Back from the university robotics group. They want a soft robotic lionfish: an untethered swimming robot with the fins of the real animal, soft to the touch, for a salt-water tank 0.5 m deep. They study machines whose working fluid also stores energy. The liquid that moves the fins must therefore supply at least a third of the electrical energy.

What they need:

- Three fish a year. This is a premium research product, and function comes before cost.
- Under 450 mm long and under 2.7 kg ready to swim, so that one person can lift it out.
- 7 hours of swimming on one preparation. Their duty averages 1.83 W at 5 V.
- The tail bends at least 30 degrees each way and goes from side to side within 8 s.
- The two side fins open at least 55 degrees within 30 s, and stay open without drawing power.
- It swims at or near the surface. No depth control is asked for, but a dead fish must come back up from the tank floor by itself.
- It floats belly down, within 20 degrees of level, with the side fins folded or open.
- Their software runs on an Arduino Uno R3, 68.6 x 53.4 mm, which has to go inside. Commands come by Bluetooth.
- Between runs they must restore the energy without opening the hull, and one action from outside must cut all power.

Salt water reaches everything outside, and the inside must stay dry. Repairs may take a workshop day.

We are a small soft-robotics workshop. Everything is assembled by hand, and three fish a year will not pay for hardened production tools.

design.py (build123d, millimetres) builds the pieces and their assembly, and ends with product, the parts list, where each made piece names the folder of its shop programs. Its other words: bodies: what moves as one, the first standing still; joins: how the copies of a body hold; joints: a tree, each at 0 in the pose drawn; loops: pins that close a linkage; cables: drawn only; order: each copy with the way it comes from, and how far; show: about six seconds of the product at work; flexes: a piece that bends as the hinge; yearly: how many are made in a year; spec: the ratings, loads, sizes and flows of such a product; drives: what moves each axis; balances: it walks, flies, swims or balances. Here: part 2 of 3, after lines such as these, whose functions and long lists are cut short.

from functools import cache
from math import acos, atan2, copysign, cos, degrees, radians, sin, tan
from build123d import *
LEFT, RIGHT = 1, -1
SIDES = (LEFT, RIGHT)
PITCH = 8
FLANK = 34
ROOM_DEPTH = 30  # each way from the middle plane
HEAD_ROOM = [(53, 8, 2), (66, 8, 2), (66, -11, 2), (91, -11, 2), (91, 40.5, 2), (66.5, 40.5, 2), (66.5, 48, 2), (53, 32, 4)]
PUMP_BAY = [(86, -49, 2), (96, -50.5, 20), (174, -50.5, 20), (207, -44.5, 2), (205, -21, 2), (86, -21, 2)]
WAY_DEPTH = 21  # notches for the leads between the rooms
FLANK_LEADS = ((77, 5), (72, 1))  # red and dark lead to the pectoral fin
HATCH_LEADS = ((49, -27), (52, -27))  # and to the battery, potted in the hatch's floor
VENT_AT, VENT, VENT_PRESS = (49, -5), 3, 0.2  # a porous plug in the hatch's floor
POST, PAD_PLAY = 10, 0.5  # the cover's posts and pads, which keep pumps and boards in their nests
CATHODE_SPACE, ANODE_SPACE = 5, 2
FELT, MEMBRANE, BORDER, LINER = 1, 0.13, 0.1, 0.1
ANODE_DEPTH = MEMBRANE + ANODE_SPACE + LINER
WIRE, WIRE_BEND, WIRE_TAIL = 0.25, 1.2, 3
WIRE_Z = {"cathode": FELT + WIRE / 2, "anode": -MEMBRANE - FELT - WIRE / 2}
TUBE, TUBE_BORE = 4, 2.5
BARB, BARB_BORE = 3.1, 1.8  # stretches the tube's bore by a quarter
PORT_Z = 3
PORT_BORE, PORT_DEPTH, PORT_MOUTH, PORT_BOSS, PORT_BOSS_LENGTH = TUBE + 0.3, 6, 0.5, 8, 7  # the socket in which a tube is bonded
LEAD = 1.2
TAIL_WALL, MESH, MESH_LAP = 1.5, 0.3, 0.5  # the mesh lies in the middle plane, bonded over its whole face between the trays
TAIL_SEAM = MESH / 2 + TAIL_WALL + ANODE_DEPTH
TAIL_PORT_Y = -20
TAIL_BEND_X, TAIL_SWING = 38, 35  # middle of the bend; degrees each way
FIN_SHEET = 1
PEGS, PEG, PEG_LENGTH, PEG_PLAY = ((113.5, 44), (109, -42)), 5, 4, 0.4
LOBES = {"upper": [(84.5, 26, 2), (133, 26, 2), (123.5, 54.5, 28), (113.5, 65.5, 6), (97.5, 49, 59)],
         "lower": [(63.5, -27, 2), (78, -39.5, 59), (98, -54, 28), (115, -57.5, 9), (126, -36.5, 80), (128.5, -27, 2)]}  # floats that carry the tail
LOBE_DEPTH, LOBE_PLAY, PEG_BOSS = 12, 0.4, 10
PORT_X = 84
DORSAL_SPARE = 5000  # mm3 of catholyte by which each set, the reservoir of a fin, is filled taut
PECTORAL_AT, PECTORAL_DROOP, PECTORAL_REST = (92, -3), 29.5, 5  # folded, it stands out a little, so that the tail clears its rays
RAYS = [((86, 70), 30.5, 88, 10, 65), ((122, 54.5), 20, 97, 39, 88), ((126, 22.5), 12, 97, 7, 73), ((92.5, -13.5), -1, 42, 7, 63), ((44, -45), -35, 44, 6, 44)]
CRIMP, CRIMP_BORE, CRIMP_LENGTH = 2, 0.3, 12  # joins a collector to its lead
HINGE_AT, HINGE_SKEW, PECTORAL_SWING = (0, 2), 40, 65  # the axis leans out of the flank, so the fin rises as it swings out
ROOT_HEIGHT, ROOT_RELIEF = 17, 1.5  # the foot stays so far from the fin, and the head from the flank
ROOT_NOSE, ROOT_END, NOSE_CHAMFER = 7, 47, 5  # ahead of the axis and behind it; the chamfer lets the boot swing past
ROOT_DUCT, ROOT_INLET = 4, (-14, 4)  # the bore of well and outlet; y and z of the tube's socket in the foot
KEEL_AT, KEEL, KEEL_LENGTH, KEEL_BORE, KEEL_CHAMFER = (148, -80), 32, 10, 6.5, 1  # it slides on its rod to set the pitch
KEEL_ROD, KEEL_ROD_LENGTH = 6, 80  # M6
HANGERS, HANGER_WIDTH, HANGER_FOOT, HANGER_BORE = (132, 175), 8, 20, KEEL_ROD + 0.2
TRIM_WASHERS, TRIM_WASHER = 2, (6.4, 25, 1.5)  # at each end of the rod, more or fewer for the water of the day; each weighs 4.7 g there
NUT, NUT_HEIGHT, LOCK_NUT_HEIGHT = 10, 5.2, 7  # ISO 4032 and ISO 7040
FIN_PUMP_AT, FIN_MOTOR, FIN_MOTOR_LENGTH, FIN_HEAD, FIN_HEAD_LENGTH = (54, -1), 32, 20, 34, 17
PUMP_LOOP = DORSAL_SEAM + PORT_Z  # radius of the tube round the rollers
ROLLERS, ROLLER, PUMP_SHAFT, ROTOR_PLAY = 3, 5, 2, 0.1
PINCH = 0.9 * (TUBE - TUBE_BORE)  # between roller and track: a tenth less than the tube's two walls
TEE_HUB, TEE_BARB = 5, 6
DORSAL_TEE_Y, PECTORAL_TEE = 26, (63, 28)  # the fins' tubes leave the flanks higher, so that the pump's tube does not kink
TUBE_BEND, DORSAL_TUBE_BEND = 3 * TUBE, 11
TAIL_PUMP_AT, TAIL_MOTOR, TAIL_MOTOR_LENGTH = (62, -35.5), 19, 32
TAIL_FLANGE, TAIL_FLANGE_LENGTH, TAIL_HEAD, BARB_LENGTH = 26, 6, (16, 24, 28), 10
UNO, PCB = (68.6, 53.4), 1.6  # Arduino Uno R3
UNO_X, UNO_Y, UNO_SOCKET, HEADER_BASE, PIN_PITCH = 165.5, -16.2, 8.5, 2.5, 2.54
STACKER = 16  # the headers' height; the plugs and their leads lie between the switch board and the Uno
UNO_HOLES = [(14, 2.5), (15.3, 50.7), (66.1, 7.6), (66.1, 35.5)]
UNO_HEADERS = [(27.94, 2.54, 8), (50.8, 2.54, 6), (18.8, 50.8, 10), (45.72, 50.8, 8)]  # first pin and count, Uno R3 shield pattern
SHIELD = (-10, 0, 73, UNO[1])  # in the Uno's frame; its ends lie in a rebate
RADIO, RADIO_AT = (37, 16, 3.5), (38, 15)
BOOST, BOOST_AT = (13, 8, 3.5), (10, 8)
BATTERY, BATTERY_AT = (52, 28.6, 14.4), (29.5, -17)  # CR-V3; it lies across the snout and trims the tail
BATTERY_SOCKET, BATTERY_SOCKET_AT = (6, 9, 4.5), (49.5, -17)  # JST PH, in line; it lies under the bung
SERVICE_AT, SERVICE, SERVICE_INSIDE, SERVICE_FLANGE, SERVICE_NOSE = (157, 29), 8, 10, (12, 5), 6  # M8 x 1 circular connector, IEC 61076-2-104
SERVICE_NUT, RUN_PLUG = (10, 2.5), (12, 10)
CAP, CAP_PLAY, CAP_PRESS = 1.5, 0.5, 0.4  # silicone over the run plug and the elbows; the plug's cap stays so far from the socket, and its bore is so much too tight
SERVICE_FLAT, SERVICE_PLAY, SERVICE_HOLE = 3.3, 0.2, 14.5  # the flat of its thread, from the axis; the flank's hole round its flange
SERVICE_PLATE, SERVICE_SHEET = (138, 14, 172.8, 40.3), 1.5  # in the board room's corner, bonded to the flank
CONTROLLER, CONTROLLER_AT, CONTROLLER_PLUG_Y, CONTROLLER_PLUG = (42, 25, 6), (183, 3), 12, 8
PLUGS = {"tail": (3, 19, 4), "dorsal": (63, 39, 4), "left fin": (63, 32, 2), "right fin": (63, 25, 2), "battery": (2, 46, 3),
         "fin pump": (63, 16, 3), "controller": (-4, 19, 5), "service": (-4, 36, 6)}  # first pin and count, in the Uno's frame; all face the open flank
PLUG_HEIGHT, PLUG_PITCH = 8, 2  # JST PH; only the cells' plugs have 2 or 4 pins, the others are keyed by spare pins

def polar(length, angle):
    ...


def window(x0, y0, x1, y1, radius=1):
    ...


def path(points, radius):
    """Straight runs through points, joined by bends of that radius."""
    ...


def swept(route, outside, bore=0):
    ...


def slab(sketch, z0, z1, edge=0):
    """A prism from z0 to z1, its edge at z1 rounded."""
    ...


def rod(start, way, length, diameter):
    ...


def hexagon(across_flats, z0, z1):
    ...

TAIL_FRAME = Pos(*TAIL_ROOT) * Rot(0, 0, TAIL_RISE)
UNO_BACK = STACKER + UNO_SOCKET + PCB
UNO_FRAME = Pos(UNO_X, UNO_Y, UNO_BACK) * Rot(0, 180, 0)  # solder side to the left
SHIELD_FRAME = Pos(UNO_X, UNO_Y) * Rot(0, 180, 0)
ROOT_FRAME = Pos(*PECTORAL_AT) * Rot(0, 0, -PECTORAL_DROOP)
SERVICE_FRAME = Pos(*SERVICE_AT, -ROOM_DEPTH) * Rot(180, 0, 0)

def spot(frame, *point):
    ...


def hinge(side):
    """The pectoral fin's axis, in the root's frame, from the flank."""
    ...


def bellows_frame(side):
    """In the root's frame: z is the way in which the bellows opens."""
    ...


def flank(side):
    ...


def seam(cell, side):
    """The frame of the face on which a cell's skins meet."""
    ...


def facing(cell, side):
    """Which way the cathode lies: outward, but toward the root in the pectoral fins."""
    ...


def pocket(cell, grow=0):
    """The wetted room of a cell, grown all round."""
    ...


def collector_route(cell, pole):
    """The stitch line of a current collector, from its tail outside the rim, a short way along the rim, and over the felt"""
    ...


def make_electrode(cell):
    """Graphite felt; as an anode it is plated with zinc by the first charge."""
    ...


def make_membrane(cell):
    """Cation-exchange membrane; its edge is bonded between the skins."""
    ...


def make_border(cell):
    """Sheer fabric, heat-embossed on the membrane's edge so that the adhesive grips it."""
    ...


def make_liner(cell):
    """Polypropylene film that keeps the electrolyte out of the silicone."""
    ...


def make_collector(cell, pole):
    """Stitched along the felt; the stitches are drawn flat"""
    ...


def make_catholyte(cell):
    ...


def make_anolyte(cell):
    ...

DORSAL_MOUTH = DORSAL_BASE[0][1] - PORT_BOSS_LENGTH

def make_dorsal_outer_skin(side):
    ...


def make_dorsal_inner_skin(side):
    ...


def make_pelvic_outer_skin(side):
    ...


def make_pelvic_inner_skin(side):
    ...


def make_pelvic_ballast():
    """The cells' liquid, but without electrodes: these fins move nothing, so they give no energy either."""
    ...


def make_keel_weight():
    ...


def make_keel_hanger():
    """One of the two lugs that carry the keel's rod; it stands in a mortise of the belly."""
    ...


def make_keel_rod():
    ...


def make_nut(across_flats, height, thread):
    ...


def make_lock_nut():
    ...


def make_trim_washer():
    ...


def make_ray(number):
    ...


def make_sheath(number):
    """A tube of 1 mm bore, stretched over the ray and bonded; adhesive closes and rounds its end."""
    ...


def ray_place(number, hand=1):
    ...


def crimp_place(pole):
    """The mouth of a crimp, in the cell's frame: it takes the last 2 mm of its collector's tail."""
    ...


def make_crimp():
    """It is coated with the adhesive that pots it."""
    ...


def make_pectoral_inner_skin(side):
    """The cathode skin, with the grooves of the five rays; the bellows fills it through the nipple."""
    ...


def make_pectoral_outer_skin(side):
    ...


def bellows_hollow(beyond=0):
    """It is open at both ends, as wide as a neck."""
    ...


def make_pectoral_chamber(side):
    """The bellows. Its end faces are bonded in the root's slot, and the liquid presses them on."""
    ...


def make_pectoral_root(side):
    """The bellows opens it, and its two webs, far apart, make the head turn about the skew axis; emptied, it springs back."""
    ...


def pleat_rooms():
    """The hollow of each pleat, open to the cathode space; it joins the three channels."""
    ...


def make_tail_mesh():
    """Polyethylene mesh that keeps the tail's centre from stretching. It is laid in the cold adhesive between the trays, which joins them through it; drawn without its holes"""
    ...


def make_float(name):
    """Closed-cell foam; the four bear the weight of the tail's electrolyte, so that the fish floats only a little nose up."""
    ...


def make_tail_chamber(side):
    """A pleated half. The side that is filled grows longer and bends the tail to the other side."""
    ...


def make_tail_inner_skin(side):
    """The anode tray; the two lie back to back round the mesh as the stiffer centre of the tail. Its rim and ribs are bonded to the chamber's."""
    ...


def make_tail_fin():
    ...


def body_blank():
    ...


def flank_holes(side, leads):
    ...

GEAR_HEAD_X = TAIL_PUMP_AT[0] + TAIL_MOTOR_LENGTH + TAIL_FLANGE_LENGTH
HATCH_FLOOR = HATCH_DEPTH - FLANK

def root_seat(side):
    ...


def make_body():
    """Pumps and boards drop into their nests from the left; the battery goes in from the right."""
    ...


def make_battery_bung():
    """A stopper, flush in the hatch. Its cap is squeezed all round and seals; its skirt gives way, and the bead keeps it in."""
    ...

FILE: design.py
def make_flank_cover():
    """Bonded on the rim and on the ribs under the fin's root, once both circuits have run filled and no barb weeps.
    To renew a tube or pump, its elbow's cap is cut off and the elbow pulled, the bond is slit, its fin is unplugged, and it is bonded on again."""
    pads = [(FIN_PUMP_AT, HEAD_ROOM[1][0], FIN_MOTOR), (TAIL_PUMP_AT, PUMP_BAY[0][0], TAIL_MOTOR)]  # these fill the pumps' slots, and locate the cover
    posts = [(CONTROLLER_AT[0] + PCB / 2, CONTROLLER_AT[1], CONTROLLER[1] / 2), *((UNO_X - x, UNO_Y + UNO[1] / 2, UNO_BACK) for x in (12, 54))]
    with BuildPart() as cover:
        add(body_blank())
        split(bisect_by=Plane.XY.offset(ROOM_DEPTH))
        add([slab(window(x + PAD_PLAY, y - d / 2 + PAD_PLAY, end, y + d / 2 - PAD_PLAY, 2), ROOM_DEPTH, d / 2) for (x, y), end, d in pads])
        add([slab(window(x - POST / 2, y - POST / 2, x + POST / 2, y + POST / 2, 2), ROOM_DEPTH, z) for x, y, z in posts])
        add([root_seat(LEFT), *flank_holes(LEFT, FLANK_LEADS)], mode=Mode.SUBTRACT)
    return cover.part


def keyed(play=0):
    """The service socket's thread with its flat."""
    with BuildSketch() as section:
        Circle((SERVICE + play) / 2)
        with Locations((SERVICE_FLAT + play / 2, 0)):
            Rectangle(SERVICE, SERVICE, align=(Align.MIN, Align.CENTER), mode=Mode.SUBTRACT)
    return section.sketch


def make_service_plate():
    """The service socket is keyed in it and clamped on it, metal on metal; it spreads the run plug's torque over the flank."""
    with BuildPart() as plate:
        with BuildSketch():
            add(window(*SERVICE_PLATE, 2))
            with Locations(SERVICE_AT):
                add(keyed(SERVICE_PLAY), mode=Mode.SUBTRACT)
        extrude(amount=SERVICE_SHEET)
    return plate.part


# ---------------------------------------------------------------- bought units

def make_fin_pump_motor():
    with BuildPart() as motor:
        add(rod((0, 0, 0), (1, 0, 0), FIN_MOTOR_LENGTH, FIN_MOTOR))
        fillet(motor.edges().sort_by(Axis.X)[0], 1.5)
        add(rod((FIN_MOTOR_LENGTH, 0, 0), (1, 0, 0), FIN_HEAD_LENGTH - 3, PUMP_SHAFT))
    return motor.part


HEAD_X = FIN_PUMP_AT[0] + FIN_MOTOR_LENGTH
ROTOR_X = PORT_X - HEAD_X


def make_fin_pump_head():
    with BuildPart() as head:
        add(rod((0, 0, 0), (1, 0, 0), FIN_HEAD_LENGTH, FIN_HEAD))
        with Locations((FIN_HEAD_LENGTH / 2, FIN_HEAD / 4, 0)):
            Box(FIN_HEAD_LENGTH, FIN_HEAD / 2, 2 * PUMP_LOOP + 2 * TUBE)
        add(rod((0, 0, 0), (1, 0, 0), FIN_HEAD_LENGTH - 2, 2 * PUMP_LOOP + TUBE), mode=Mode.SUBTRACT)
        add([rod((ROTOR_X, 0, side * PUMP_LOOP), (0, 1, 0), FIN_HEAD, TUBE) for side in SIDES], mode=Mode.SUBTRACT)
    return head.part


def make_fin_pump_rotor():
    """One roller at least always pinches the tube shut, which holds the fins when the motor stands; the tube is drawn round"""
    orbit = PUMP_LOOP + TUBE / 2 - PINCH - ROLLER / 2
    with BuildPart() as rotor:
        with BuildSketch(Plane.YZ.offset(ROTOR_X - 6)):
            Circle(orbit + ROLLER / 2)
        extrude(amount=2)
        with BuildSketch(Plane.YZ.offset(ROTOR_X - 4)):
            Circle(PUMP_SHAFT)
            with PolarLocations(orbit, ROLLERS):
                Circle(ROLLER / 2)
        extrude(amount=8)
        add(rod((0, 0, 0), (1, 0, 0), FIN_HEAD_LENGTH, PUMP_SHAFT + ROTOR_PLAY), mode=Mode.SUBTRACT)
    return rotor.part


def make_tail_pump_motor():
    with BuildPart() as motor:
        add(rod((0, 0, 0), (1, 0, 0), TAIL_MOTOR_LENGTH, TAIL_MOTOR))
        chamfer(motor.edges().sort_by(Axis.X)[0], 1)
        add(rod((TAIL_MOTOR_LENGTH, 0, 0), (1, 0, 0), TAIL_FLANGE_LENGTH, TAIL_FLANGE))
    return motor.part


BARB_Z = TAIL_SEAM + PORT_Z


def barb(start, way, length):
    """A hose stem for 2.5 mm bore, with a cone that bites."""
    with BuildPart() as stem:
        with BuildSketch(Plane.XZ):
            Polygon((0, 0), (TUBE_BORE / 2, 0), (TUBE_BORE / 2, length - 3), (BARB / 2, length - 3), (TUBE_BORE / 2 - 0.1, length), (0, length), align=None)
        revolve(axis=Axis.Z)
    return stem.part.moved(Location(Plane(start, z_dir=way)))


def make_tail_pump_head():
    """The gear head with its two barbs; the gears stay undrawn in the passage between them."""
    length, height, width = TAIL_HEAD
    with BuildPart() as head:
        with BuildSketch(Plane.YZ):
            RectangleRounded(height, width, 6)
        extrude(amount=length)
        add([barb((length, 0, side * BARB_Z), (1, 0, 0), BARB_LENGTH) for side in SIDES])
        passage = [(length + BARB_LENGTH, 0, BARB_Z), (length / 3, 0, BARB_Z), (length / 3, 0, -BARB_Z), (length + BARB_LENGTH, 0, -BARB_Z)]
        add(swept(path(passage, 4), BARB_BORE), mode=Mode.SUBTRACT)
    return head.part


def fitting(*ways):
    """A hub with a barb each way."""
    reach = TEE_HUB / 2 + TEE_BARB
    with BuildPart() as hub:
        Box(TEE_HUB, TEE_HUB, TEE_HUB)
        fillet(hub.edges(), 0.4)
        add([barb((0, 0, 0), way, reach) for way in ways])
        add([rod(Vector(way) * -BARB_BORE / 2, way, reach + BARB_BORE / 2, BARB_BORE) for way in ways], mode=Mode.SUBTRACT)
    return hub.part


def make_tee():
    """Run along y, branch toward -z."""
    return fitting((0, 1, 0), (0, -1, 0), (0, 0, -1))


def make_elbow():
    return fitting((0, -1, 0), (0, 0, -1))


def make_elbow_cap():
    """Soft cover of an elbow, in the elbow's frame. It is bonded to the flank, and the root's tube leaves through its open side."""
    hub, half, base = TEE_HUB / 2, TEE_HUB / 2 + CAP, -ROOT_INLET[1]
    with BuildPart() as cap:
        add(slab(window(-half, -half, half, half, 2), base, half, 1))
        add([slab(window(-hub, -hub, hub, hub, 0), base, hub), slab(window(-TUBE / 2, -half - 1, TUBE / 2, 0, 0), base, TUBE / 2)], mode=Mode.SUBTRACT)
    return cap.part


def tube(points, radius):
    return swept(path(points, radius), TUBE, TUBE_BORE)


def make_pump_tube():
    y, (tee_x, tee_y) = FIN_PUMP_AT[1], PECTORAL_TEE
    with BuildLine() as route:
        Line((PORT_X, DORSAL_TEE_Y - TEE_HUB / 2, PUMP_LOOP), (PORT_X, y, PUMP_LOOP))
        TangentArc((PORT_X, y, PUMP_LOOP), (PORT_X, y, -PUMP_LOOP), tangent=(0, -1, 0))
        add(path([(PORT_X, y, -PUMP_LOOP), (PORT_X, tee_y, -PUMP_LOOP), (tee_x + TEE_HUB / 2, tee_y, -PUMP_LOOP)], TUBE_BEND).edges())
    return swept(Wire(route.edges()), TUBE, TUBE_BORE)


DORSAL_TUBE_END = DORSAL_MOUTH + PORT_DEPTH
ELBOW_Z = FLANK + ROOT_INLET[1]


def make_dorsal_tube(side):
    end = (PORT_X, DORSAL_TUBE_END, side * PUMP_LOOP)
    if side == LEFT:
        return tube([(PORT_X, DORSAL_TEE_Y + TEE_HUB / 2, PUMP_LOOP), end], 0)
    return tube([(PORT_X, DORSAL_TEE_Y, PUMP_LOOP - TEE_HUB / 2), (PORT_X, DORSAL_TEE_Y, -PUMP_LOOP), end], DORSAL_TUBE_BEND)


def make_pectoral_tube(side):
    """Straight from the tee out through the flank. It is cut long, drawn through, and trimmed as its elbow goes on."""
    return tube([(*PECTORAL_TEE, side * TEE_HUB / 2 - PUMP_LOOP), (*PECTORAL_TEE, side * (ELBOW_Z - TEE_HUB / 2))], 0)


def make_root_tube():
    """From the elbow along the flank to the root's foot."""
    x, y = PECTORAL_TEE
    end = spot(ROOT_FRAME, PORT_DEPTH - ROOT_NOSE, ROOT_INLET[0])
    return tube([(x, y - TEE_HUB / 2), (x, end.Y + (end.X - x) * tan(radians(PECTORAL_DROOP))), end], TUBE_BEND)


def make_tail_tube(side):
    y = TAIL_PUMP_AT[1]
    near, end = (spot(TAIL_FRAME, x, TAIL_PORT_Y, side * BARB_Z) for x in (-2 * PORT_BOSS_LENGTH, PORT_DEPTH - PORT_BOSS_LENGTH))
    start = GEAR_HEAD_X + TAIL_HEAD[0]
    return tube([(start, y, side * BARB_Z), (start + 3 * BARB_LENGTH, y, side * BARB_Z), near, end], 20)


def pin_spots(x, y, count):
    return [(x + k * PIN_PITCH, y) for k in range(count)]


PIN, SOCKET = 0.64, 0.62  # 0.025 inch square posts


def make_uno():
    with BuildPart() as uno:
        with BuildSketch():
            Polygon((0, 0), (66, 0), (66, 2.5), (UNO[0], 5.1), (UNO[0], 37.9), (66, 40.4), (66, 51.8), (64.5, UNO[1]), (0, UNO[1]), align=None)
            with Locations(*UNO_HOLES):
                Circle(1.6, mode=Mode.SUBTRACT)
        extrude(amount=PCB)
        for corners, height in (((-6.2, 32, 10, 44), 10.8), ((-1.8, 3.2, 12, 12.2), 10.8), ((28.5, 11.5, 64.5, 21.3), 7.5), ((13, 24, 24, 28.5), 3.5),
                                ((17, 32, 22, 37), 1), ((3, 47, 9, 53), 3)):  # USB, jack, controller, crystal, bridge, reset
            add(slab(window(*corners, 0), PCB, PCB + height))
        add([rod((x, 9, PCB), (0, 0, 1), 5.5, 6.3) for x in (17.5, 24.5)])
        for x, y, count in UNO_HEADERS:
            with Locations((x + (count - 1) * PIN_PITCH / 2, y, PCB + UNO_SOCKET / 2)):
                Box(count * PIN_PITCH, PIN_PITCH, UNO_SOCKET)
            with BuildSketch(Plane.XY.offset(PCB + UNO_SOCKET)), Locations(*pin_spots(x, y, count)):
                Rectangle(SOCKET, SOCKET)
            extrude(amount=-6.5, mode=Mode.SUBTRACT)
    return uno.part


def make_header(count):
    """A board stacker, soldered under the shield; its long pins stand in the Uno's sockets."""
    with BuildPart() as header:
        with Locations(*(((count - 1) * PIN_PITCH / 2, 0, z) for z in (-HEADER_BASE / 2, HEADER_BASE / 2 - STACKER))):
            Box(count * PIN_PITCH, PIN_PITCH, HEADER_BASE)
        with BuildSketch(Plane.XY.offset(PCB + 1)), Locations(*pin_spots(0, 0, count)):
            Rectangle(PIN, PIN)
        extrude(amount=-PCB - 1 - STACKER - 6)
    return header.part


def module_pins(size, at, count):
    """A row of pins across the module's far end."""
    return [(at[0] + size[0] / 2 - PIN_PITCH / 2, at[1] + (k - (count - 1) / 2) * PIN_PITCH) for k in range(count)]


def make_module(size, count):
    """A small board with its parts, on a pin row."""
    length, width, height = size
    pins = module_pins(size, (0, 0), count)
    with BuildPart() as module:
        add(slab(window(-length / 2, -width / 2, length / 2, width / 2), HEADER_BASE, HEADER_BASE + 1))
        add(slab(window(-length / 2 + 1.5, -width / 2 + 1.5, length / 2 - 5, width / 2 - 1.5), HEADER_BASE + 1, HEADER_BASE + height))
        with Locations((pins[0][0], 0, HEADER_BASE / 2)):
            Box(PIN_PITCH, count * PIN_PITCH, HEADER_BASE)
        with BuildSketch(), Locations(*pins):
            Rectangle(PIN, PIN)
        extrude(amount=-PCB - 1)
    return module.part


RADIO_PINS, BOOST_PINS, PIN_HOLE = 6, 3, 1


def make_shield():
    """The switch board: two pump transistors, the reversing relay, fuse, low-voltage cut-off and the cells' plugs"""
    with BuildPart() as board:
        extrude(window(*SHIELD), PCB)
        holes = [p for header in UNO_HEADERS for p in pin_spots(*header)] + module_pins(RADIO, RADIO_AT, RADIO_PINS) + module_pins(BOOST, BOOST_AT, BOOST_PINS)
        with Locations(*holes):
            Hole(PIN_HOLE / 2)
    return board.part


def make_battery():
    length, width, height = BATTERY
    with BuildPart() as battery:
        extrude(window(-length / 2, -width / 2, length / 2, width / 2, 3), height)
        fillet(battery.edges().group_by(Axis.Z)[-1], 2.5)
    return battery.part


def make_battery_socket():
    with BuildPart() as socket:
        Box(*BATTERY_SOCKET, align=(Align.CENTER, Align.CENTER, Align.MAX))
    return socket.part


def make_service_socket():
    """Its four contacts reach both stages of cells for charging, and the battery's minus. An O-ring in its flange seals on the plate."""
    across_flats, flange = SERVICE_FLANGE
    with BuildPart() as socket:
        add([hexagon(across_flats, 0, flange), rod((0, 0, flange), (0, 0, 1), SERVICE_NOSE, SERVICE)])
        extrude(keyed(), -SERVICE_INSIDE)
    return socket.part


def make_vent():
    return rod((0, 0, 0), (0, 0, 1), -WAY_DEPTH - HATCH_FLOOR, VENT)


def make_run_plug():
    """The main switch: screwed on, it seals the socket and joins the battery to the cells; taken off, all is dead. Its knurl is drawn smooth"""
    diameter, length = RUN_PLUG
    with BuildPart() as plug:
        add(rod((0, 0, 0), (0, 0, 1), length, diameter))
        fillet(plug.edges().sort_by(Axis.Z)[-1], 2)
        add(rod((0, 0, 0), (0, 0, 1), SERVICE_NOSE + 0.5, SERVICE), mode=Mode.SUBTRACT)
    return plug.part


def make_run_plug_cap():
    """Soft cover, pressed over the plug's knurl so that it turns with it."""
    diameter, length = RUN_PLUG
    with BuildPart() as cap:
        add(rod((0, 0, CAP_PLAY), (0, 0, 1), length + CAP - CAP_PLAY, diameter + 2 * CAP))
        fillet(cap.edges().sort_by(Axis.Z)[-1], 2)
        add(rod((0, 0, 0), (0, 0, 1), length, diameter - CAP_PRESS), mode=Mode.SUBTRACT)
    return cap.part


def make_pump_controller():
    length, width, height = CONTROLLER
    with BuildPart() as board:
        Box(PCB, length, width, align=(Align.MIN, Align.CENTER, Align.CENTER))
        for y, size in ((CONTROLLER_PLUG_Y, (height, 10, CONTROLLER_PLUG)), (-CONTROLLER_PLUG_Y, (height, 8, CONTROLLER_PLUG)), (0, (1.5, 9, 9))):  # supply plug, motor plug, driver
            with Locations((PCB, y, 0)):
                Box(*size, align=(Align.MIN, Align.CENTER, Align.CENTER))
    return board.part


# ---------------------------------------------------------------- the fish in the water

FLOAT = Pos(-210, 0, 133) * Rot(0, PITCH, 0) * Rot(90, 0, 0)
CELLS = ("tail", "dorsal", "pectoral")
LAYERS = {"catholyte": (FELT + WIRE, CATHODE_SPACE), "cathode": (0, FELT), "membrane": (-MEMBRANE, 0), "border": (-MEMBRANE - BORDER, -MEMBRANE),
          "anode": (-MEMBRANE - FELT, -MEMBRANE), "anolyte": (-MEMBRANE - ANODE_SPACE, -MEMBRANE - FELT - WIRE), "liner": (-ANODE_DEPTH, LINER - ANODE_DEPTH),
          "ballast": (-ANODE_DEPTH, CATHODE_SPACE)}


def in_cell(cell, side, z=0):
    return seam(cell, side) * Pos(0, 0, facing(cell, side) * z)


def layers(cell, name, piece):
    """The left and the right copy of a flat layer."""
    return [FLOAT * in_cell(cell, side, LAYERS[name][facing(cell, side) < 0]) * piece for side in SIDES]


def collectors(cell, pole):
    wire = make_collector(cell, pole)
    return [FLOAT * in_cell(cell, side, WIRE_Z[pole]) * wire for side in SIDES]


def floats(name):
    foam = make_float(name)
    return [FLOAT * TAIL_FRAME * Pos(0, 0, z) * foam for z in (FIN_SHEET / 2, -FIN_SHEET / 2 - LOBE_DEPTH)]


def rays(number):
    ray = make_ray(number)
    return [FLOAT * seam("pectoral", side) * ray_place(number, -side) * ray for side in SIDES]


def sheaths(number):
    _, _, inside, sleeve, _ = RAYS[number - 1]
    sheath = make_sheath(number)
    return [FLOAT * seam("pectoral", side) * ray_place(number, -side) * Pos(inside + sleeve, 0) * sheath for side in SIDES]


def crimp_frame(side, pole):
    x, y, z = crimp_place(pole).position
    return in_cell("pectoral", side, z) * Location((x, y, 0), crimp_place(pole).orientation)


def on_keel(x, way=1):
    """A place on the keel's rod, with z aft or, for way -1, forward."""
    return FLOAT * Pos(x, KEEL_AT[1]) * Rot(0, way * 90, 0)


def rod_ends(washers):
    """The places outside the two hangers, beyond so many trim washers."""
    return [on_keel(x + way * (HANGER_WIDTH / 2 + washers * TRIM_WASHER[2]), way) for x, way in zip(HANGERS, (-1, 1))]


if __name__ == "__main__":
    felt = {cell: make_electrode(cell) for cell in CELLS}
    tee, crimp, header_8 = make_tee(), make_crimp(), make_header(8)
    elbow, root_tube, hanger, washer = make_elbow(), make_root_tube(), make_keel_hanger(), make_trim_washer()
    nut, lock_nut = make_nut(NUT, NUT_HEIGHT, KEEL_ROD), make_lock_nut()
    elbow_cap = make_elbow_cap()
    assembly = Compound(children=[
        FLOAT * make_body(),  # Body-1
        FLOAT * make_flank_cover(),  # Flank cover-1
        FLOAT * Pos(0, 0, -FLANK) * make_battery_bung(),  # Battery bung-1
        FLOAT * TAIL_FRAME * make_tail_chamber(LEFT),  # Tail chamber left-1
        FLOAT * TAIL_FRAME * make_tail_chamber(RIGHT),  # Tail chamber right-1
        FLOAT * seam("tail", LEFT) * make_tail_inner_skin(LEFT),  # Tail inner skin left-1
        FLOAT * seam("tail", RIGHT) * make_tail_inner_skin(RIGHT),  # Tail inner skin right-1
        FLOAT * TAIL_FRAME * Pos(0, 0, -MESH / 2) * make_tail_mesh(),  # Tail mesh-1
        *floats("upper"),  # Upper float
        *floats("lower"),  # Lower float
        FLOAT * TAIL_FRAME * Pos(0, 0, -FIN_SHEET / 2) * make_tail_fin(),  # Tail fin-1
        FLOAT * seam("dorsal", LEFT) * make_dorsal_outer_skin(LEFT),  # Dorsal outer skin left-1
        FLOAT * seam("dorsal", RIGHT) * make_dorsal_outer_skin(RIGHT),  # Dorsal outer skin right-1
        FLOAT * seam("dorsal", LEFT) * make_dorsal_inner_skin(LEFT),  # Dorsal inner skin left-1
        FLOAT * seam("dorsal", RIGHT) * make_dorsal_inner_skin(RIGHT),  # Dorsal inner skin right-1
        FLOAT * seam("pectoral", LEFT) * make_pectoral_outer_skin(LEFT),  # Pectoral outer skin left-1
        FLOAT * seam("pectoral", RIGHT) * make_pectoral_outer_skin(RIGHT),  # Pectoral outer skin right-1
        FLOAT * seam("pectoral", LEFT) * make_pectoral_inner_skin(LEFT),  # Pectoral inner skin left-1
        FLOAT * seam("pectoral", RIGHT) * make_pectoral_inner_skin(RIGHT),  # Pectoral inner skin right-1
        FLOAT * flank(LEFT) * make_pectoral_root(LEFT),  # Pectoral root left-1
        FLOAT * flank(RIGHT) * make_pectoral_root(RIGHT),  # Pectoral root right-1
        FLOAT * flank(LEFT) * bellows_frame(LEFT) * make_pectoral_chamber(LEFT),  # Pectoral chamber left-1
        FLOAT * flank(RIGHT) * bellows_frame(RIGHT) * make_pectoral_chamber(RIGHT),  # Pectoral chamber right-1
        *[FLOAT * crimp_frame(side, pole) * crimp for side in SIDES for pole in WIRE_Z],  # Crimp
        *rays(1),  # First ray
        *rays(2),  # Second ray
        *rays(3),  # Third ray
        *rays(4),  # Fourth ray
        *rays(5),  # Fifth ray
        *sheaths(1),  # First ray sheath
        *sheaths(2),  # Second ray sheath
        *sheaths(3),  # Third ray sheath
        *sheaths(4),  # Fourth ray sheath
        *sheaths(5),  # Fifth ray sheath
        FLOAT * seam("pelvic", LEFT) * make_pelvic_outer_skin(LEFT),  # Pelvic outer skin left-1
        FLOAT * seam("pelvic", RIGHT) * make_pelvic_outer_skin(RIGHT),  # Pelvic outer skin right-1
        FLOAT * seam("pelvic", LEFT) * make_pelvic_inner_skin(LEFT),  # Pelvic inner skin left-1
        FLOAT * seam("pelvic", RIGHT) * make_pelvic_inner_skin(RIGHT),  # Pelvic inner skin right-1
        on_keel(KEEL_AT[0]) * make_keel_weight(),  # Keel weight-1
        *[on_keel(x - HANGER_WIDTH / 2) * hanger for x in HANGERS],  # Keel hanger
        on_keel((sum(HANGERS) + KEEL_ROD_LENGTH) / 2) * make_keel_rod(),  # Keel rod-1
        *[on_keel(KEEL_AT[0] + way * KEEL_LENGTH / 2, way) * nut for way in (-1, 1)],  # Keel nut
        *[place * washer for k in range(TRIM_WASHERS) for place in rod_ends(k)],  # Trim washer
        *[place * lock_nut for place in rod_ends(TRIM_WASHERS)],  # Keel lock nut
        *layers("tail", "cathode", felt["tail"]),  # Tail cathode
        *layers("tail", "anode", felt["tail"]),  # Tail anode
        *layers("tail", "membrane", make_membrane("tail")),  # Tail membrane
        *layers("tail", "border", make_border("tail")),  # Tail membrane border
        *layers("tail", "liner", make_liner("tail")),  # Tail liner
        *layers("tail", "catholyte", make_catholyte("tail")),  # Tail catholyte
        *layers("tail", "anolyte", make_anolyte("tail")),  # Tail anolyte
        *collectors("tail", "cathode"),  # Tail cathode collector
        *collectors("tail", "anode"),  # Tail anode collector
        *layers("dorsal", "cathode", felt["dorsal"]),  # Dorsal cathode
        *layers("dorsal", "anode", felt["dorsal"]),  # Dorsal anode
        *layers("dorsal", "membrane", make_membrane("dorsal")),  # Dorsal membrane
        *layers("dorsal", "border", make_border("dorsal")),  # Dorsal membrane border
        *layers("dorsal", "liner", make_liner("dorsal")),  # Dorsal liner
        *layers("dorsal", "catholyte", make_catholyte("dorsal")),  # Dorsal catholyte
        *layers("dorsal", "anolyte", make_anolyte("dorsal")),  # Dorsal anolyte
        *collectors("dorsal", "cathode"),  # Dorsal cathode collector
        *collectors("dorsal", "anode"),  # Dorsal anode collector
        *layers("pectoral", "cathode", felt["pectoral"]),  # Pectoral cathode
        *layers("pectoral", "anode", felt["pectoral"]),  # Pectoral anode
        *layers("pectoral", "membrane", make_membrane("pectoral")),  # Pectoral membrane
        *layers("pectoral", "border", make_border("pectoral")),  # Pectoral membrane border
        *layers("pectoral", "liner", make_liner("pectoral")),  # Pectoral liner
        *layers("pectoral", "catholyte", make_catholyte("pectoral")),  # Pectoral catholyte
        *layers("pectoral", "anolyte", make_anolyte("pectoral")),  # Pectoral anolyte
        *collectors("pectoral", "cathode"),  # Pectoral cathode collector
        *collectors("pectoral", "anode"),  # Pectoral anode collector
        *layers("pelvic", "ballast", make_pelvic_ballast()),  # Pelvic ballast
        FLOAT * Pos(*FIN_PUMP_AT) * make_fin_pump_motor(),  # Fin pump motor-1
        FLOAT * Pos(HEAD_X, FIN_PUMP_AT[1]) * make_fin_pump_head(),  # Fin pump head-1
        FLOAT * Pos(HEAD_X, FIN_PUMP_AT[1]) * make_fin_pump_rotor(),  # Fin pump rotor-1
        FLOAT * make_pump_tube(),  # Fin pump tube-1
        FLOAT * Pos(*TAIL_PUMP_AT) * make_tail_pump_motor(),  # Tail pump motor-1
        FLOAT * Pos(GEAR_HEAD_X, TAIL_PUMP_AT[1]) * make_tail_pump_head(),  # Tail pump head-1
        FLOAT * Pos(PORT_X, DORSAL_TEE_Y, PUMP_LOOP) * tee,  # Tee-1
        FLOAT * Pos(*PECTORAL_TEE, -PUMP_LOOP) * Rot(90, 0, 0) * Rot(0, -90, 0) * tee,  # Tee-2
        FLOAT * make_dorsal_tube(LEFT),  # Dorsal tube left-1
        FLOAT * make_dorsal_tube(RIGHT),  # Dorsal tube right-1
        FLOAT * make_pectoral_tube(LEFT),  # Pectoral tube left-1
        FLOAT * make_pectoral_tube(RIGHT),  # Pectoral tube right-1
        *[FLOAT * Pos(*PECTORAL_TEE, side * ELBOW_Z) * Rot(0, 90 - side * 90, 0) * elbow for side in SIDES],  # Elbow
        *[FLOAT * Pos(*PECTORAL_TEE, side * ELBOW_Z) * Rot(0, 90 - side * 90, 0) * elbow_cap for side in SIDES],  # Elbow cap
        *[FLOAT * Pos(0, 0, side * ELBOW_Z) * root_tube for side in SIDES],  # Root tube
        *[FLOAT * Pos(0, 0, z) * make_tail_tube(LEFT) for z in (0, -2 * BARB_Z)],  # Tail tube
        FLOAT * UNO_FRAME * make_uno(),  # Arduino Uno-1
        FLOAT * SHIELD_FRAME * make_shield(),  # Switch board-1
        *[FLOAT * SHIELD_FRAME * Pos(x, y) * header_8 for x, y, count in UNO_HEADERS if count == 8],  # Header 8
        FLOAT * SHIELD_FRAME * Pos(*UNO_HEADERS[1][:2]) * make_header(6),  # Header 6-1
        FLOAT * SHIELD_FRAME * Pos(*UNO_HEADERS[2][:2]) * make_header(10),  # Header 10-1
        FLOAT * SHIELD_FRAME * Pos(*RADIO_AT, PCB) * make_module(RADIO, RADIO_PINS),  # Radio module-1

        FLOAT * SHIELD_FRAME * Pos(*BOOST_AT, PCB) * make_module(BOOST, BOOST_PINS),  # Boost converter-1
        FLOAT * Pos(*BATTERY_AT, HATCH_FLOOR + BATTERY[0] / 2) * Rot(0, 90, 0) * make_battery(),  # Battery-1
        FLOAT * Pos(*BATTERY_SOCKET_AT, HATCH_FLOOR) * make_battery_socket(),  # Battery socket-1
        FLOAT * Pos(*VENT_AT, HATCH_FLOOR) * make_vent(),  # Vent plug-1
        FLOAT * SERVICE_FRAME * make_service_socket(),  # Service socket-1
        FLOAT * Pos(0, 0, -ROOM_DEPTH) * make_service_plate(),  # Service plate-1
        FLOAT * Pos(*SERVICE_AT, SERVICE_SHEET - ROOM_DEPTH) * make_nut(*SERVICE_NUT, SERVICE),  # Service nut-1
        FLOAT * SERVICE_FRAME * Pos(0, 0, SERVICE_FLANGE[1]) * make_run_plug(),  # Run plug-1
        FLOAT * SERVICE_FRAME * Pos(0, 0, SERVICE_FLANGE[1]) * make_run_plug_cap(),  # Run plug cap-1
        FLOAT * Pos(*CONTROLLER_AT) * make_pump_controller(),  # Pump controller-1
    ])


# ---------------------------------------------------------------- leads

RED, DARK, BLUE, YELLOW = "#b0202a plastic", "#23263a plastic", "#2a4fa8 plastic", "#d8b820 plastic"
POLES = (("cathode", RED), ("anode", DARK))
HANDS = {LEFT: "left", RIGHT: "right"}
LOOM_Z = PLUG_HEIGHT + 3 * LEAD  # the leads' level, between the plugs and the Uno


def point(p):
    return [round(v, 2) for v in spot(FLOAT, *p)]


def heading(way):
    return [round(v, 4) for v in (spot(FLOAT, *way) - FLOAT.position).normalized()]


def lead(finish, stops, out, into, carried=()):
    """A wire that leaves its first stop toward out, passes the others and arrives along into. carried: the bodies of its first stops."""
    stops = [Vector(p) for p in stops]
    ways = [out, *((b - a).normalized() + (c - b).normalized() for a, b, c in zip(stops, stops[1:], stops[2:])), into]
    return {"d": LEAD, "finish": finish,
            "through": [[carried[k] if k < len(carried) else "body", point(p), heading(way)] for k, (p, way) in enumerate(zip(stops, ways))]}


def plug_pin(name, pin):
    x, y, _ = PLUGS[name]
    return spot(SHIELD_FRAME, x, y + pin * PLUG_PITCH, -PLUG_HEIGHT)


def plugged(finish, stops, out, name, pin, come, carried=()):
    """A lead that ends in a plug on the switch board, which it nears from the side come."""
    end = plug_pin(name, pin)
    return lead(finish, [*stops, (end.X + come[0], end.Y + come[1], LOOM_Z), end], out, (0, 0, -1), carried)


def wire_end(cell, side, pole):
    """Where a lead is crimped to a collector's tail and potted in adhesive, and the way that the tail points."""
    frame = in_cell(cell, side, WIRE_Z[pole])
    tip, inner = (spot(frame, *p) for p in collector_route(cell, pole)[:2])
    return tip, (tip - inner).normalized()


def cell_leads():
    for side in SIDES:
        for k, (pole, finish) in enumerate(POLES):
            pin = 2 * k + (side == LEFT)
            tip, out = wire_end("tail", side, pole)
            x = plug_pin("tail", pin).X + 1.3 * (pin - 1.5)
            yield plugged(finish, [tip, (198, tip.Y, tip.Z), (180, tip.Y - 1, 5 + 1.3 * pin), (x + 1, -22, LOOM_Z), (x, -12, LOOM_Z)], out, "tail", pin, (1.1 * (pin - 1.5), -5))
            tip, out = wire_end("dorsal", side, pole)
            y = plug_pin("dorsal", pin).Y
            across = [(tip.X - 1, 35 - k, -2), (tip.X - 1, 33, 10)] if side == RIGHT else [(tip.X, 35.5, 12)]
            yield plugged(finish, [tip, *across, (PORT_X, y + 1, 16), (92, y, 14)], out, "dorsal", pin, (-5, 0))
            name, (x, y) = HANDS[side] + " fin", FLANK_LEADS[k]
            tip, ahead = (spot(crimp_frame(side, pole), 0, 0, CRIMP_LENGTH + more) for more in (0, 2))
            hole = [Vector(x, y, side * z) for z in (FLANK + 4, FLANK, ROOM_DEPTH)]
            bow = [ahead, (x - 7, y + 3, side * (FLANK + ROOT_HEIGHT - 2))]  # slack for the whole swing
            inside = [(x - 1, y + 7, -21), (x - 2, 20, -18), (x - 2, 21, -4), (x - 1, 20.5, 11), (PORT_X, 20 - k, 16)] if side == RIGHT else [(x + 4, y + 4, 23)]
            yield plugged(finish, [tip, *bow, *hole, *inside, (92.5, plug_pin(name, k).Y + 2, 17)], ahead - tip, name, k, (-5, 0), [name] * 2)


def unit_leads():
    for k, (_, finish) in enumerate(POLES):
        (x, y), z, level = HATCH_LEADS[k], -9 - 3 * k, HATCH_FLOOR - BATTERY_SOCKET[2] / 2
        fore, back = (Vector(BATTERY_SOCKET_AT[0] + (k - 0.5) * PLUG_PITCH, BATTERY_SOCKET_AT[1] + way * BATTERY_SOCKET[1] / 2, level) for way in (1, -1))
        end = Vector(BATTERY_AT[0] + BATTERY[2] / 2, BATTERY_AT[1] + 5 + 3 * k, HATCH_FLOOR)
        yield lead(finish, [end, (44, -7 + 2 * k, level), fore], (0, 0, -1), (0, -1, 0))
        stops = [back, (x, y, HATCH_FLOOR), (x, y, -WAY_DEPTH), (49, -21, z), (49, -8, z + 12), (49, 6, z + 24), (54, 12.5, z + 24), (62, 19, z + 25), (80, 29, z + 31),
                 (92, 31, z + 29), (146, 31, z + 25)]
        yield plugged(finish, stops, (0, -1, 0), "battery", k, (-5, 0))
        out = Vector(0, 1, 1).normalized()
        start = Vector(HEAD_X - 4 - 2 * k, FIN_PUMP_AT[1]) + out * FIN_MOTOR / 2
        yield plugged(finish, [start, start + Vector(3, 3, 7 + k), (PORT_X, 9 + 2 * k, 20), (92.5, 6 + 2 * k, 18)], out, "fin pump", k, (-5, 0))
    for pin, finish in enumerate((DARK, BLUE, YELLOW, RED)):
        contact = Vector(*SERVICE_AT, SERVICE_INSIDE - ROOM_DEPTH) + polar(2, -135 + 90 * pin)
        y = SERVICE_AT[1] + 1 + 1.5 * pin
        yield plugged(finish, [contact, (contact.X + 5, y, -15), (172, y, -12), (177.5, y, -5), (177.5, y, 4), (174.5, y - 1, LOOM_Z - 1)], (0, 0, 1), "service", pin, (1.5 - pin, 4))
    x, z = CONTROLLER_AT[0] + PCB + CONTROLLER[2] / 2, CONTROLLER_PLUG / 2
    for pin, finish in enumerate((RED, DARK, BLUE, YELLOW)):
        y = CONTROLLER_AT[1] + CONTROLLER_PLUG_Y + (pin - 1.5) * PLUG_PITCH
        yield plugged(finish, [(x, y, z), (x, y, 11), (x - 5, y - 1, 15)], (0, 0, 1), "controller", pin, (5, 3))
    for phase, finish in enumerate((RED, BLUE, YELLOW)):
        y, start = CONTROLLER_AT[1] - CONTROLLER_PLUG_Y + (phase - 1) * PLUG_PITCH, PUMP_BAY[0][0] + 2 + phase * PLUG_PITCH
        run = TAIL_PUMP_AT[1] + (1 - phase) * 1.5
        stops = [(start, TAIL_PUMP_AT[1], TAIL_MOTOR / 2), (start + 2, run, 16), (start + 12, run, 19), (178, run + 2, 19), (x + 1.4 * phase, -21, 18), (x + phase, y - 2, 12), (x, y, z)]
        yield lead(finish, stops, (0, 0, 1), (0, 0, -1))


# ---------------------------------------------------------------- the product

ELECTROLYTE = 1.7e-3  # g/mm3: about 3 M zinc iodide with 10% ethanol
CREAM, MILKY, FROSTED = "#dad6c5 silicone rubber", "#dfdde2 silicone rubber", "frosted clear #e4e2e6 silicone rubber"  # the felt shows through thin walls
RAY_NAMES = ("First ray", "Second ray", "Third ray", "Fourth ray", "Fifth ray")
HOSE = {"bought": "silicone tube 2.5 x 4", "material": "silicone", "finish": MILKY, "tube": TUBE, "flexible": True}
MARINE = {"material": "stainless steel 316", "finish": "stainless steel"}
FIN_PUMP, TAIL_PUMP = "peristaltic dosing pump with 6 V 1.5 W DC motor", "brushless micro gear pump 5 V 1.25 W, 0.5 L/min"
STOCK = {"electrode": "graphite felt, battery grade, 1 mm", "membrane": "Nafion 115 cation-exchange membrane, 0.13 mm", "mesh": "polyethylene mesh, 0.3 mm",
         "cathode": "stainless steel 316L thread, three-ply, 0.25 mm", "anode": "nickel 200 wire, 0.25 mm"}


def made(name, material, finish, folder=None, **more):
    return {name: {"folder": (folder or name).lower().replace(" ", "_"), "material": material, "finish": finish, **more}}


def thread(male, start, end):
    return {"male": male, "d": SERVICE, "pitch": 1, "from": [0, 0, start], "to": [0, 0, end]}


def cell_pieces(cell):
    name = cell.capitalize()
    outer, finish = ("chamber", CREAM) if cell == "tail" else ("outer skin", FROSTED)
    pieces = {}
    for hand in HANDS.values():
        pieces |= made(f"{name} {outer} {hand}", "silicone", finish) | made(f"{name} inner skin {hand}", "silicone", MILKY)
    for pole, metal in (("cathode", "stainless steel 316"), ("anode", "nickel silver")):
        pieces |= made(f"{name} {pole}", "felt", "#505056 felt", f"{name} electrode", stock=STOCK["electrode"])
        pieces |= made(f"{name} {pole} collector", metal, metal, flexible=True, stock=STOCK[pole])
    pieces |= made(f"{name} membrane", "PTFE", "#e8e0b0 plastic", flexible=True, stock=STOCK["membrane"])
    pieces |= made(f"{name} membrane border", "fabric", "white fabric")
    pieces |= made(f"{name} liner", "PP", "clear", flexible=True)
    # What stands in the pleats and bellows, swells the reservoirs and soaks the felt is weighed, but not drawn
    if cell == "tail":
        more = sum((room - slab(pocket(cell), TAIL_SEAM, TAIL_SEAM + CATHODE_SPACE)).volume for room in pleat_rooms())
    else:
        more = DORSAL_SPARE if cell == "dorsal" else bellows_hollow().volume
    for liquid, volume, finish in (("catholyte", pocket(cell).area * CATHODE_SPACE + more, "clear #9a7468"), ("anolyte", pocket(cell).area * ANODE_SPACE, "clear #8f8c90")):
        pieces[f"{name} {liquid}"] = {"bought": "zinc iodide electrolyte, liquid", "material": "water", "finish": finish, "grams": round(volume * ELECTROLYTE)}
    return pieces


def cell_copies(cell, side):
    """A cell's copies from the anode's skin to the cathode's, and its two liquids."""
    name, hand, n = cell.capitalize(), HANDS[side], 1 + (side == RIGHT)
    skins = [f"{name} inner skin {hand}-1", f"{name} {'chamber' if cell == 'tail' else 'outer skin'} {hand}-1"][::facing(cell, LEFT)]
    stack = [f"{name} {layer}-{n}" for layer in ("liner", "anode", "anode collector", "membrane border", "membrane", "cathode", "cathode collector")]
    return [skins[0], *stack, skins[1]], [f"{name} anolyte-{n}", f"{name} catholyte-{n}"]


def ray_copies(side):
    return [f"{name}-{1 + (side == RIGHT)}" for name in RAY_NAMES]


def sheath_copies(side):
    return [f"{name} sheath-{1 + (side == RIGHT)}" for name in RAY_NAMES]


def crimp_copies(side):
    return [f"Crimp-{k + 2 * (side == RIGHT)}" for k in (1, 2)]


def float_copies(side):
    return [f"{name.capitalize()} float-{1 + (side == RIGHT)}" for name in LOBES]


def rim_join(cell, side):
    anode_skin, *_, cathode_skin = cell_copies(cell, side)[0]
    return [anode_skin, cathode_skin, "glue"]


def toward(frame, way):
    return heading(spot(frame, *way) - frame.position)


def put(copies, way, travel=30):
    return {"put": [copies] if isinstance(copies, str) else copies, "from": way, "travel": travel}


def laid(copies, how):
    return {"put": copies, "in_place": how}


def cell_steps(cell, side):
    """Stacks a cell on its anode skin and closes it."""
    anode_skin, liner, anode, anode_wire, border, membrane, cathode, cathode_wire, cathode_skin = cell_copies(cell, side)[0]
    way = toward(seam(cell, side), (0, 0, facing(cell, side)))
    steps = [{"put": [anode_skin]}, put(liner, way), laid([anode_wire], "threaded"), put(anode, way),
             put(border, way), put(membrane, way), put(cathode, way), laid([cathode_wire], "threaded")]
    if cell not in ("pectoral", "tail"):
        return [*steps, put(cathode_skin, way)]
    cast = f"cast {cell} {HANDS[side]}"
    if cell == "pectoral":
        fore = toward(seam(cell, side), (-1, 0, 0))
        slid = [put(sheath, toward(seam(cell, side) * ray_place(n + 1, -side), (1, 0, 0)), RAYS[n][-1]) for n, sheath in enumerate(sheath_copies(side))]
        return [*steps, put(crimp_copies(side), fore, 10), put(cathode_skin, way), put(ray_copies(side), way, 10), *slid]
    chamber = [{"put": [cathode_skin]}, put(float_copies(side), [-v for v in way])]
    # A tail half gets its anolyte now, while a needle reaches the felt through the thin back of its tray.
    return [*steps, {"group": cast, "steps": chamber}, put("@" + cast, way), laid(cell_copies(cell, side)[1][:1], "poured")]


def cell_group(cell, side, way, travel=30):
    """A cell is built and leak-tested on the bench."""
    name = f"{HANDS[side]} {cell} cell"
    return [{"group": name, "steps": cell_steps(cell, side)}, put("@" + name, way, travel)]


def pectoral_steps(side):
    """With the root bent open, the bellows slides down along its shoulders until it meets the foot's sole; the fin is then set on by its nipple and dowel."""
    hand, outward = HANDS[side], heading((0, 0, side))
    root = [{"put": [f"Pectoral root {hand}-1"]}, put(f"Pectoral chamber {hand}-1", toward(flank(side), hinge(side).direction * side), 45)]
    return [{"group": f"{hand} root", "steps": root}, put(f"@{hand} root", outward), *cell_group("pectoral", side, outward, 40)]


def pelvic_steps(side):
    """Two skins, closed on the bench and filled later."""
    hand, way = HANDS[side], toward(seam("pelvic", side), (0, 0, side))
    skins = [{"put": [f"Pelvic inner skin {hand}-1"]}, put(f"Pelvic outer skin {hand}-1", way)]
    return [{"group": f"{hand} pelvic fin", "steps": skins}, put(f"@{hand} pelvic fin", FROM_BELOW)]


FROM_LEFT, FROM_RIGHT, FROM_AFT, FROM_FORE, FROM_ABOVE, FROM_BELOW = (heading(way) for way in ((0, 0, 1), (0, 0, -1), (1, 0, 0), (-1, 0, 0), (0, 1, 0), (0, -1, 0)))
HEADERS = ["Header 8-1", "Header 8-2", "Header 6-1", "Header 10-1"]
TAIL_AXIS = {"at": point(spot(TAIL_FRAME, TAIL_BEND_X, 0)), "axis": toward(TAIL_FRAME, (0, 1, 0))}
FLANKS = {LEFT: "Flank cover-1", RIGHT: "Body-1"}
RIGHT_HALF = ["Tail chamber right-1", "Tail cathode collector-2", "Tail catholyte-2", *float_copies(RIGHT)]
LEFT_FILL = cell_copies("pectoral", LEFT)[1]

product = {
    "name": "Soft robotic lionfish, a swimming underwater robot",
    "yearly": 3,
    "balances": True,
    "pieces": {
        **made("Body", "silicone", CREAM), **made("Flank cover", "silicone", CREAM), **made("Battery bung", "silicone", CREAM),
        **{name: piece for cell in CELLS for name, piece in cell_pieces(cell).items()},
        **made("Pelvic outer skin left", "silicone", FROSTED), **made("Pelvic outer skin right", "silicone", FROSTED),
        **made("Pelvic inner skin left", "silicone", MILKY), **made("Pelvic inner skin right", "silicone", MILKY),
        "Pelvic ballast": {"bought": "zinc iodide electrolyte, liquid", "material": "water", "finish": "clear #9a7468",
                           "grams": round(pocket("pelvic").area * (ANODE_DEPTH + CATHODE_SPACE) * ELECTROLYTE)},
        **made("Tail mesh", "fabric", "white fabric", stock=STOCK["mesh"]),
        **made("Upper float", "foam", "white foam"), **made("Lower float", "foam", "white foam"),
        **made("Tail fin", "PET", "clear", flexible=True),
        **made("Pectoral root left", "silicone", MILKY), **made("Pectoral root right", "silicone", MILKY),
        **made("Pectoral chamber left", "silicone", MILKY), **made("Pectoral chamber right", "silicone", MILKY),
        "Crimp": {"bought": "crimp splice 2 x 12, nickel plated", "material": "copper", "finish": "nickel", "grams": 0.2},
        **made("Service plate", "stainless steel 316", "stainless steel"),
        "Vent plug": {"bought": "porous PTFE vent plug 3 x 3, watertight to 0.5 bar", "material": "PTFE", "finish": "white plastic", "grams": 0.03},
        **{name: made(name, "stainless spring steel 301", "blackened steel", flexible=True)[name] for name in RAY_NAMES},
        **{f"{ray} sheath": made(f"{ray} sheath", "silicone", MILKY, flexible=True, stock="silicone tube 1 x 3 mm")[f"{ray} sheath"] for ray in RAY_NAMES},
        **made("Elbow cap", "silicone", CREAM), **made("Run plug cap", "silicone", CREAM, flexible=True),
        **made("Keel weight", "brass C360", "#b5481c paint"), **made("Keel hanger", "silicone", CREAM),
        "Keel rod": {"bought": f"ROD M{KEEL_ROD}x{KEEL_ROD_LENGTH}", **MARINE}, "Keel nut": {"bought": f"ISO4032 M{KEEL_ROD}", **MARINE},
        "Keel lock nut": {"bought": f"ISO7040 M{KEEL_ROD}", **MARINE}, "Trim washer": {"bought": "penny washer M6 x 25 x 1.5", "grams": 5.4, **MARINE},
        **made("Switch board", "FR4", "green"),
        "Fin pump motor": {"bought": FIN_PUMP, "material": "steel", "finish": "zinc steel", "grams": 48},
        "Fin pump head": {"bought": FIN_PUMP, "finish": "white plastic", "grams": 12},
        "Fin pump rotor": {"bought": FIN_PUMP, "finish": "black plastic", "grams": 2},
        "Tail pump motor": {"bought": TAIL_PUMP, "material": "aluminium", "finish": "black anodised aluminium", "grams": 72},
        "Tail pump head": {"bought": TAIL_PUMP, "material": "stainless steel 316", "finish": "stainless steel", "grams": 70},
        "Tee": {"bought": "barbed tee for 2.5 mm tube", "material": "PP", "finish": "#3f8fe0 plastic", "grams": 0.2},
        "Elbow": {"bought": "barbed elbow for 2.5 mm tube", "material": "PP", "finish": "white plastic", "grams": 0.2},
        **{name: HOSE for name in ("Fin pump tube", "Dorsal tube left", "Dorsal tube right", "Pectoral tube left", "Pectoral tube right", "Root tube", "Tail tube")},
        "Arduino Uno": {"bought": "Arduino Uno R3 microcontroller board", "material": "FR4", "finish": "#14609c plastic", "grams": 25},
        **{f"Header {n}": {"bought": f"board stacker pin header 1 x {n}, 2.54 mm, {STACKER} mm high", "material": "PBT-GF30", "finish": "black plastic", "grams": n / 5} for n in (6, 8, 10)},
        "Radio module": {"bought": "HC-05 Bluetooth serial module 5 V", "material": "FR4", "finish": "#1c4fa0 plastic", "grams": 4},
        "Boost converter": {"bought": "step-up converter module 5 V to 12 V", "material": "FR4", "finish": "#1d6b3a plastic", "grams": 1},
        "Battery": {"bought": "CR-V3 lithium primary battery 3 V 2.7 Ah, with leads and protection", "finish": "#2c2c30 plastic", "grams": 38},
        "Battery socket": {"bought": "JST PH socket, 2 pins, 2 A, with leads", "material": "PA6", "finish": "white plastic", "grams": 0.3},
        "Service socket": {"bought": "M8 panel socket with a flat and O-ring, 4 pins, 3 A, IP68, with leads", "grams": 6, **MARINE,
                           "threads": [thread(True, -SERVICE_INSIDE, 0), thread(True, SERVICE_FLANGE[1], SERVICE_FLANGE[1] + SERVICE_NOSE)]},
        "Service nut": {"bought": "panel nut M8 x 1, 10 across flats", "grams": 0.7, **MARINE, "threads": [thread(False, 0, SERVICE_NUT[1])]},
        "Run plug": {"bought": "M8 shorting plug, knurled, 4 pins, 3 A, IP68, pins 3 and 4 bridged", "material": "PA6", "finish": "white plastic", "grams": 2,
                     "threads": [thread(False, 0, SERVICE_NOSE)]},
        "Pump controller": {"bought": "sensorless brushless pump controller board 5 V 1 A", "material": "FR4", "finish": "#1d6b3a plastic", "grams": 8},
    },
    # The tail is one bonded piece that bends along its pleats; it is listed as two halves that turn as one
    "bodies": {
        "body": ["Body-1"],
        "tail": ["Tail fin-1", "Tail mesh-1", *float_copies(LEFT), *(copy for side in SIDES for part in cell_copies("tail", side) for copy in part if copy not in RIGHT_HALF)],
        "tail right half": RIGHT_HALF,
        "pump rotor": ["Fin pump rotor-1"],
        **{f"{hand} fin": [f"Pectoral root {hand}-1", f"Pectoral chamber {hand}-1", *ray_copies(side), *sheath_copies(side), *crimp_copies(side), *(copy for part in cell_copies("pectoral", side) for copy in part)]
           for side, hand in HANDS.items()},
    },
    # Also bonded, but listed only as shut in: the right tail chamber to its inner skin and to the left chamber, the pegs in their holes,
    # and the membranes, borders and liners to their skins. Each collector is stitched through its felt
    "joins": [
        ["Flank cover-1", "Body-1", "glue"], ["Battery bung-1", "Body-1", "snap"], ["Service plate-1", "Body-1", "glue"], ["Vent plug-1", "Body-1", "press"],
        rim_join("tail", LEFT), *(rim_join(cell, side) for cell in CELLS[1:] for side in SIDES),
        *([f"Pelvic inner skin {hand}-1", f"Pelvic outer skin {hand}-1", "glue"] for hand in HANDS.values()),
        ["Tail inner skin left-1", "Tail inner skin right-1", "glue"], ["Dorsal inner skin left-1", "Dorsal inner skin right-1", "glue"],
        *([f"{piece} {hand}-1", "Body-1", "glue"] for hand in HANDS.values()
          for piece in ("Tail chamber", "Dorsal outer skin", "Dorsal inner skin", "Pelvic outer skin", "Pelvic inner skin")),
        *([f"{piece} {hand}-1", FLANKS[side], "glue"] for side, hand in HANDS.items() for piece in ("Pectoral root", "Pectoral tube")),
        *(join for side, hand in HANDS.items() for n in [1 + (side == RIGHT)] for join in (
            *([copy, f"Pectoral inner skin {hand}-1", "glue"] for copy in (*ray_copies(side), f"Pectoral root {hand}-1")),
            *([sheath, ray, "glue"] for sheath, ray in zip(sheath_copies(side), ray_copies(side))),
            [f"Elbow cap-{n}", FLANKS[side], "glue"],
            *([crimp, f"Pectoral {pole} collector-{n}", "crimp"] for crimp, pole in zip(crimp_copies(side), WIRE_Z)),
            [f"Pectoral chamber {hand}-1", f"Pectoral root {hand}-1", "glue"],
            [f"Root tube-{n}", f"Pectoral root {hand}-1", "glue"], [f"Root tube-{n}", f"Elbow-{n}", "press"],
            [f"Pectoral tube {hand}-1", f"Elbow-{n}", "press"], [f"Pectoral tube {hand}-1", "Tee-2", "press"],
            [f"Dorsal tube {hand}-1", f"Dorsal outer skin {hand}-1", "glue"], [f"Dorsal tube {hand}-1", "Tee-1", "press"],
            [f"Tail tube-{n}", f"Tail chamber {hand}-1", "glue"], [f"Tail tube-{n}", "Tail pump head-1", "press"])),
        ["Keel hanger-1", "Body-1", "glue"], ["Keel hanger-2", "Body-1", "glue"], ["Run plug cap-1", "Run plug-1", "press"],
        ["Fin pump tube-1", "Tee-1", "press"], ["Fin pump tube-1", "Tee-2", "press"], ["Fin pump tube-1", "Fin pump head-1", "press"],
        *([part, "Switch board-1", "solder"] for part in (*HEADERS, "Radio module-1", "Boost converter-1")),
        *([header, "Arduino Uno-1", "press"] for header in HEADERS),
    ],
    # No fin has a pin: silicone bends, and the pumps' running time sets the range. The tail's hinge is the axis nearest to its bend.
    "joints": [
        {"name": "tail", "type": "hinge", "on": "body", "moves": "tail", **TAIL_AXIS, "range": [-TAIL_SWING, TAIL_SWING], "flexes": "Tail chamber left-1"},
        {"name": "tail right half", "type": "hinge", "on": "body", "moves": "tail right half", **TAIL_AXIS, "range": [-TAIL_SWING, TAIL_SWING], "flexes": "Tail chamber right-1"},
        *({"name": f"{hand} pectoral", "type": "hinge", "on": "body", "moves": f"{hand} fin", "at": point(spot(flank(side), *hinge(side).position)),
           "axis": toward(flank(side), hinge(side).direction), "range": [0, PECTORAL_SWING], "flexes": f"Pectoral root {hand}-1"}
          for side, hand in HANDS.items()),
        {"name": "fin pump", "type": "hinge", "on": "body", "moves": "pump rotor", "at": point((PORT_X, FIN_PUMP_AT[1], 0)), "axis": FROM_AFT},
    ],
    "loops": [{"between": ["tail right half", "tail"], "at": point(spot(TAIL_FRAME, *PEGS[0])), "axis": FROM_LEFT}],
    "drives": [
        # The pump puts 0.4 bar across the tail, and 0.5 at most. With the pleats' swelling 19 mL bend it fully, of 36 in the other chamber; it gives 6 mL/s.
        {"joint": "tail", "by": ["Body-1", "Tail chamber left-1"], "rated": 0.13, "peak": 0.17, "speed": 11},
        # At 0.2 bar the bellows in a root gives 0.11 N m at 30 degrees and 0.07 at 65, where webs and weight ask 0.05 in water.
        # One pump fills both, 15 mL each with the fin's swelling, of 49 in the dorsal sets.
        *({"joint": f"{hand} pectoral", "by": [FLANKS[side], f"Pectoral root {hand}-1"], "rated": 0.09, "peak": 0.1, "speed": 3} for side, hand in HANDS.items()),
        # 0.3 mL a turn, 1.4 mL/s.
        {"joint": "fin pump", "by": ["Fin pump motor-1", "Fin pump rotor-1"], "rated": 0.02, "peak": 0.04, "speed": 1700},
    ],
    # Supply: the two tail cells in parallel (1 V), in series with the dorsal and pectoral cells in parallel (1 V), the run plug and the 3 V battery.
    #   Every cell has a red and a dark lead to its plug on the switch board (J1 to J4); the battery's go through its socket to J5.
    # Service socket (J8): 1 ground, 2 between the stages, 3 top of the cells, 4 the battery's minus. The run plug joins 3 and 4: it is the main switch and the stop.
    #   In its place a bench supply charges each stage at 0.3 A, to 1.5 V at most, on pins 1 to 3; the battery is then out of circuit.
    # 5 V rail: that stack through a 1.1 A resettable fuse and Q4, which starts softly above 4.3 V and cuts off below 3.7 V; 0.37 A swimming, 0.75 A at most.
    #   Q6 to Q8 cut it off too when either stage is down to 0.5 V, so that the battery never reverses a cell.
    # 12 V rail: the boost converter, 0.04 A, to the Uno's VIN through the headers.
    # Tail pump, 5 V 0.25 A, 0.33 A at its peak: Q1 switches its controller (J7: supply, return, direction, speed); three phase leads run on to the motor.
    # Fin pump, 5 V 0.25 A, 0.5 A at its peak: Q2 switches it and relay K1, on Q3, reverses it (J6, two leads).
    # Radio: on the 5 V rail and the Uno's serial pins; as it connects it resets the Uno, so that programs are loaded with the hull shut.
    # The rail is read on A0, the stages on A1 and A2. It has no encoders or brakes: the pumps are timed.
    # All plugs go in from the open flank, before the Uno. The left fin's leads are 80 mm longer than drawn, so that the cover can lie beside the body
    "cables": [*cell_leads(), *unit_leads()],
    "order": [
        {"put": ["Body-1"]},
        put(["Battery socket-1", "Vent plug-1"], FROM_RIGHT, 20),
        {"group": "service", "steps": [{"put": ["Service plate-1"]}, put("Service socket-1", FROM_RIGHT, 15), put("Service nut-1", FROM_LEFT, 15)]},
        put("@service", FROM_LEFT, 80),
        {"group": "boards", "steps": [{"put": ["Switch board-1"]}, put(HEADERS, FROM_LEFT, 15), put(["Radio module-1", "Boost converter-1"], FROM_RIGHT, 15)]},
        put("@boards", FROM_LEFT, 55),
        put("Pump controller-1", FROM_LEFT, 55),
        put(["Tail pump motor-1", "Tail pump head-1"], FROM_LEFT, 55),
        {"group": "fin pump", "steps": [{"put": ["Fin pump motor-1", "Fin pump head-1", "Fin pump rotor-1"]}, laid(["Fin pump tube-1"], "threaded"), put("Tee-1", FROM_ABOVE, 10),
                                        put("Tee-2", FROM_FORE, 10), put("Pectoral tube left-1", FROM_LEFT, 10), put("Pectoral tube right-1", FROM_RIGHT, 10)]},
        put("@fin pump", FROM_LEFT, 75),
        # The dorsal sets and the tail come with their tubes bonded in; these go onto their barbs, and all leads to their plugs, through the open flank.
        {"group": "dorsal sets", "steps": [*cell_steps("dorsal", RIGHT), *cell_group("dorsal", LEFT, FROM_LEFT), put(["Dorsal tube left-1", "Dorsal tube right-1"], FROM_BELOW, 10)]},
        put("@dorsal sets", FROM_ABOVE, 45),
        {"group": "tail", "steps": [*cell_steps("tail", RIGHT), put(["Tail mesh-1", "Tail fin-1"], FROM_LEFT), *cell_group("tail", LEFT, FROM_LEFT),
                                    put(["Tail tube-1", "Tail tube-2"], toward(TAIL_FRAME, (-1, 0, 0)), 10)]},
        put("@tail", toward(TAIL_FRAME, (1, 0, 0)), 110),
        put(["Keel hanger-1", "Keel hanger-2"], FROM_BELOW),
        *(step for side in SIDES for step in pelvic_steps(side)),
        *pectoral_steps(RIGHT), put("Elbow-2", FROM_RIGHT, 10), laid(["Root tube-2"], "threaded"),
        # By needle into cells and pumps that have been sucked empty of air; the pricks are bonded shut, and the left fin's tube is pinched off for now.
        laid([*(liquid for cell in CELLS for side in SIDES for liquid in cell_copies(cell, side)[1] if not liquid.startswith("Tail anolyte") and liquid not in LEFT_FILL),
              "Pelvic ballast-1", "Pelvic ballast-2"], "poured"),
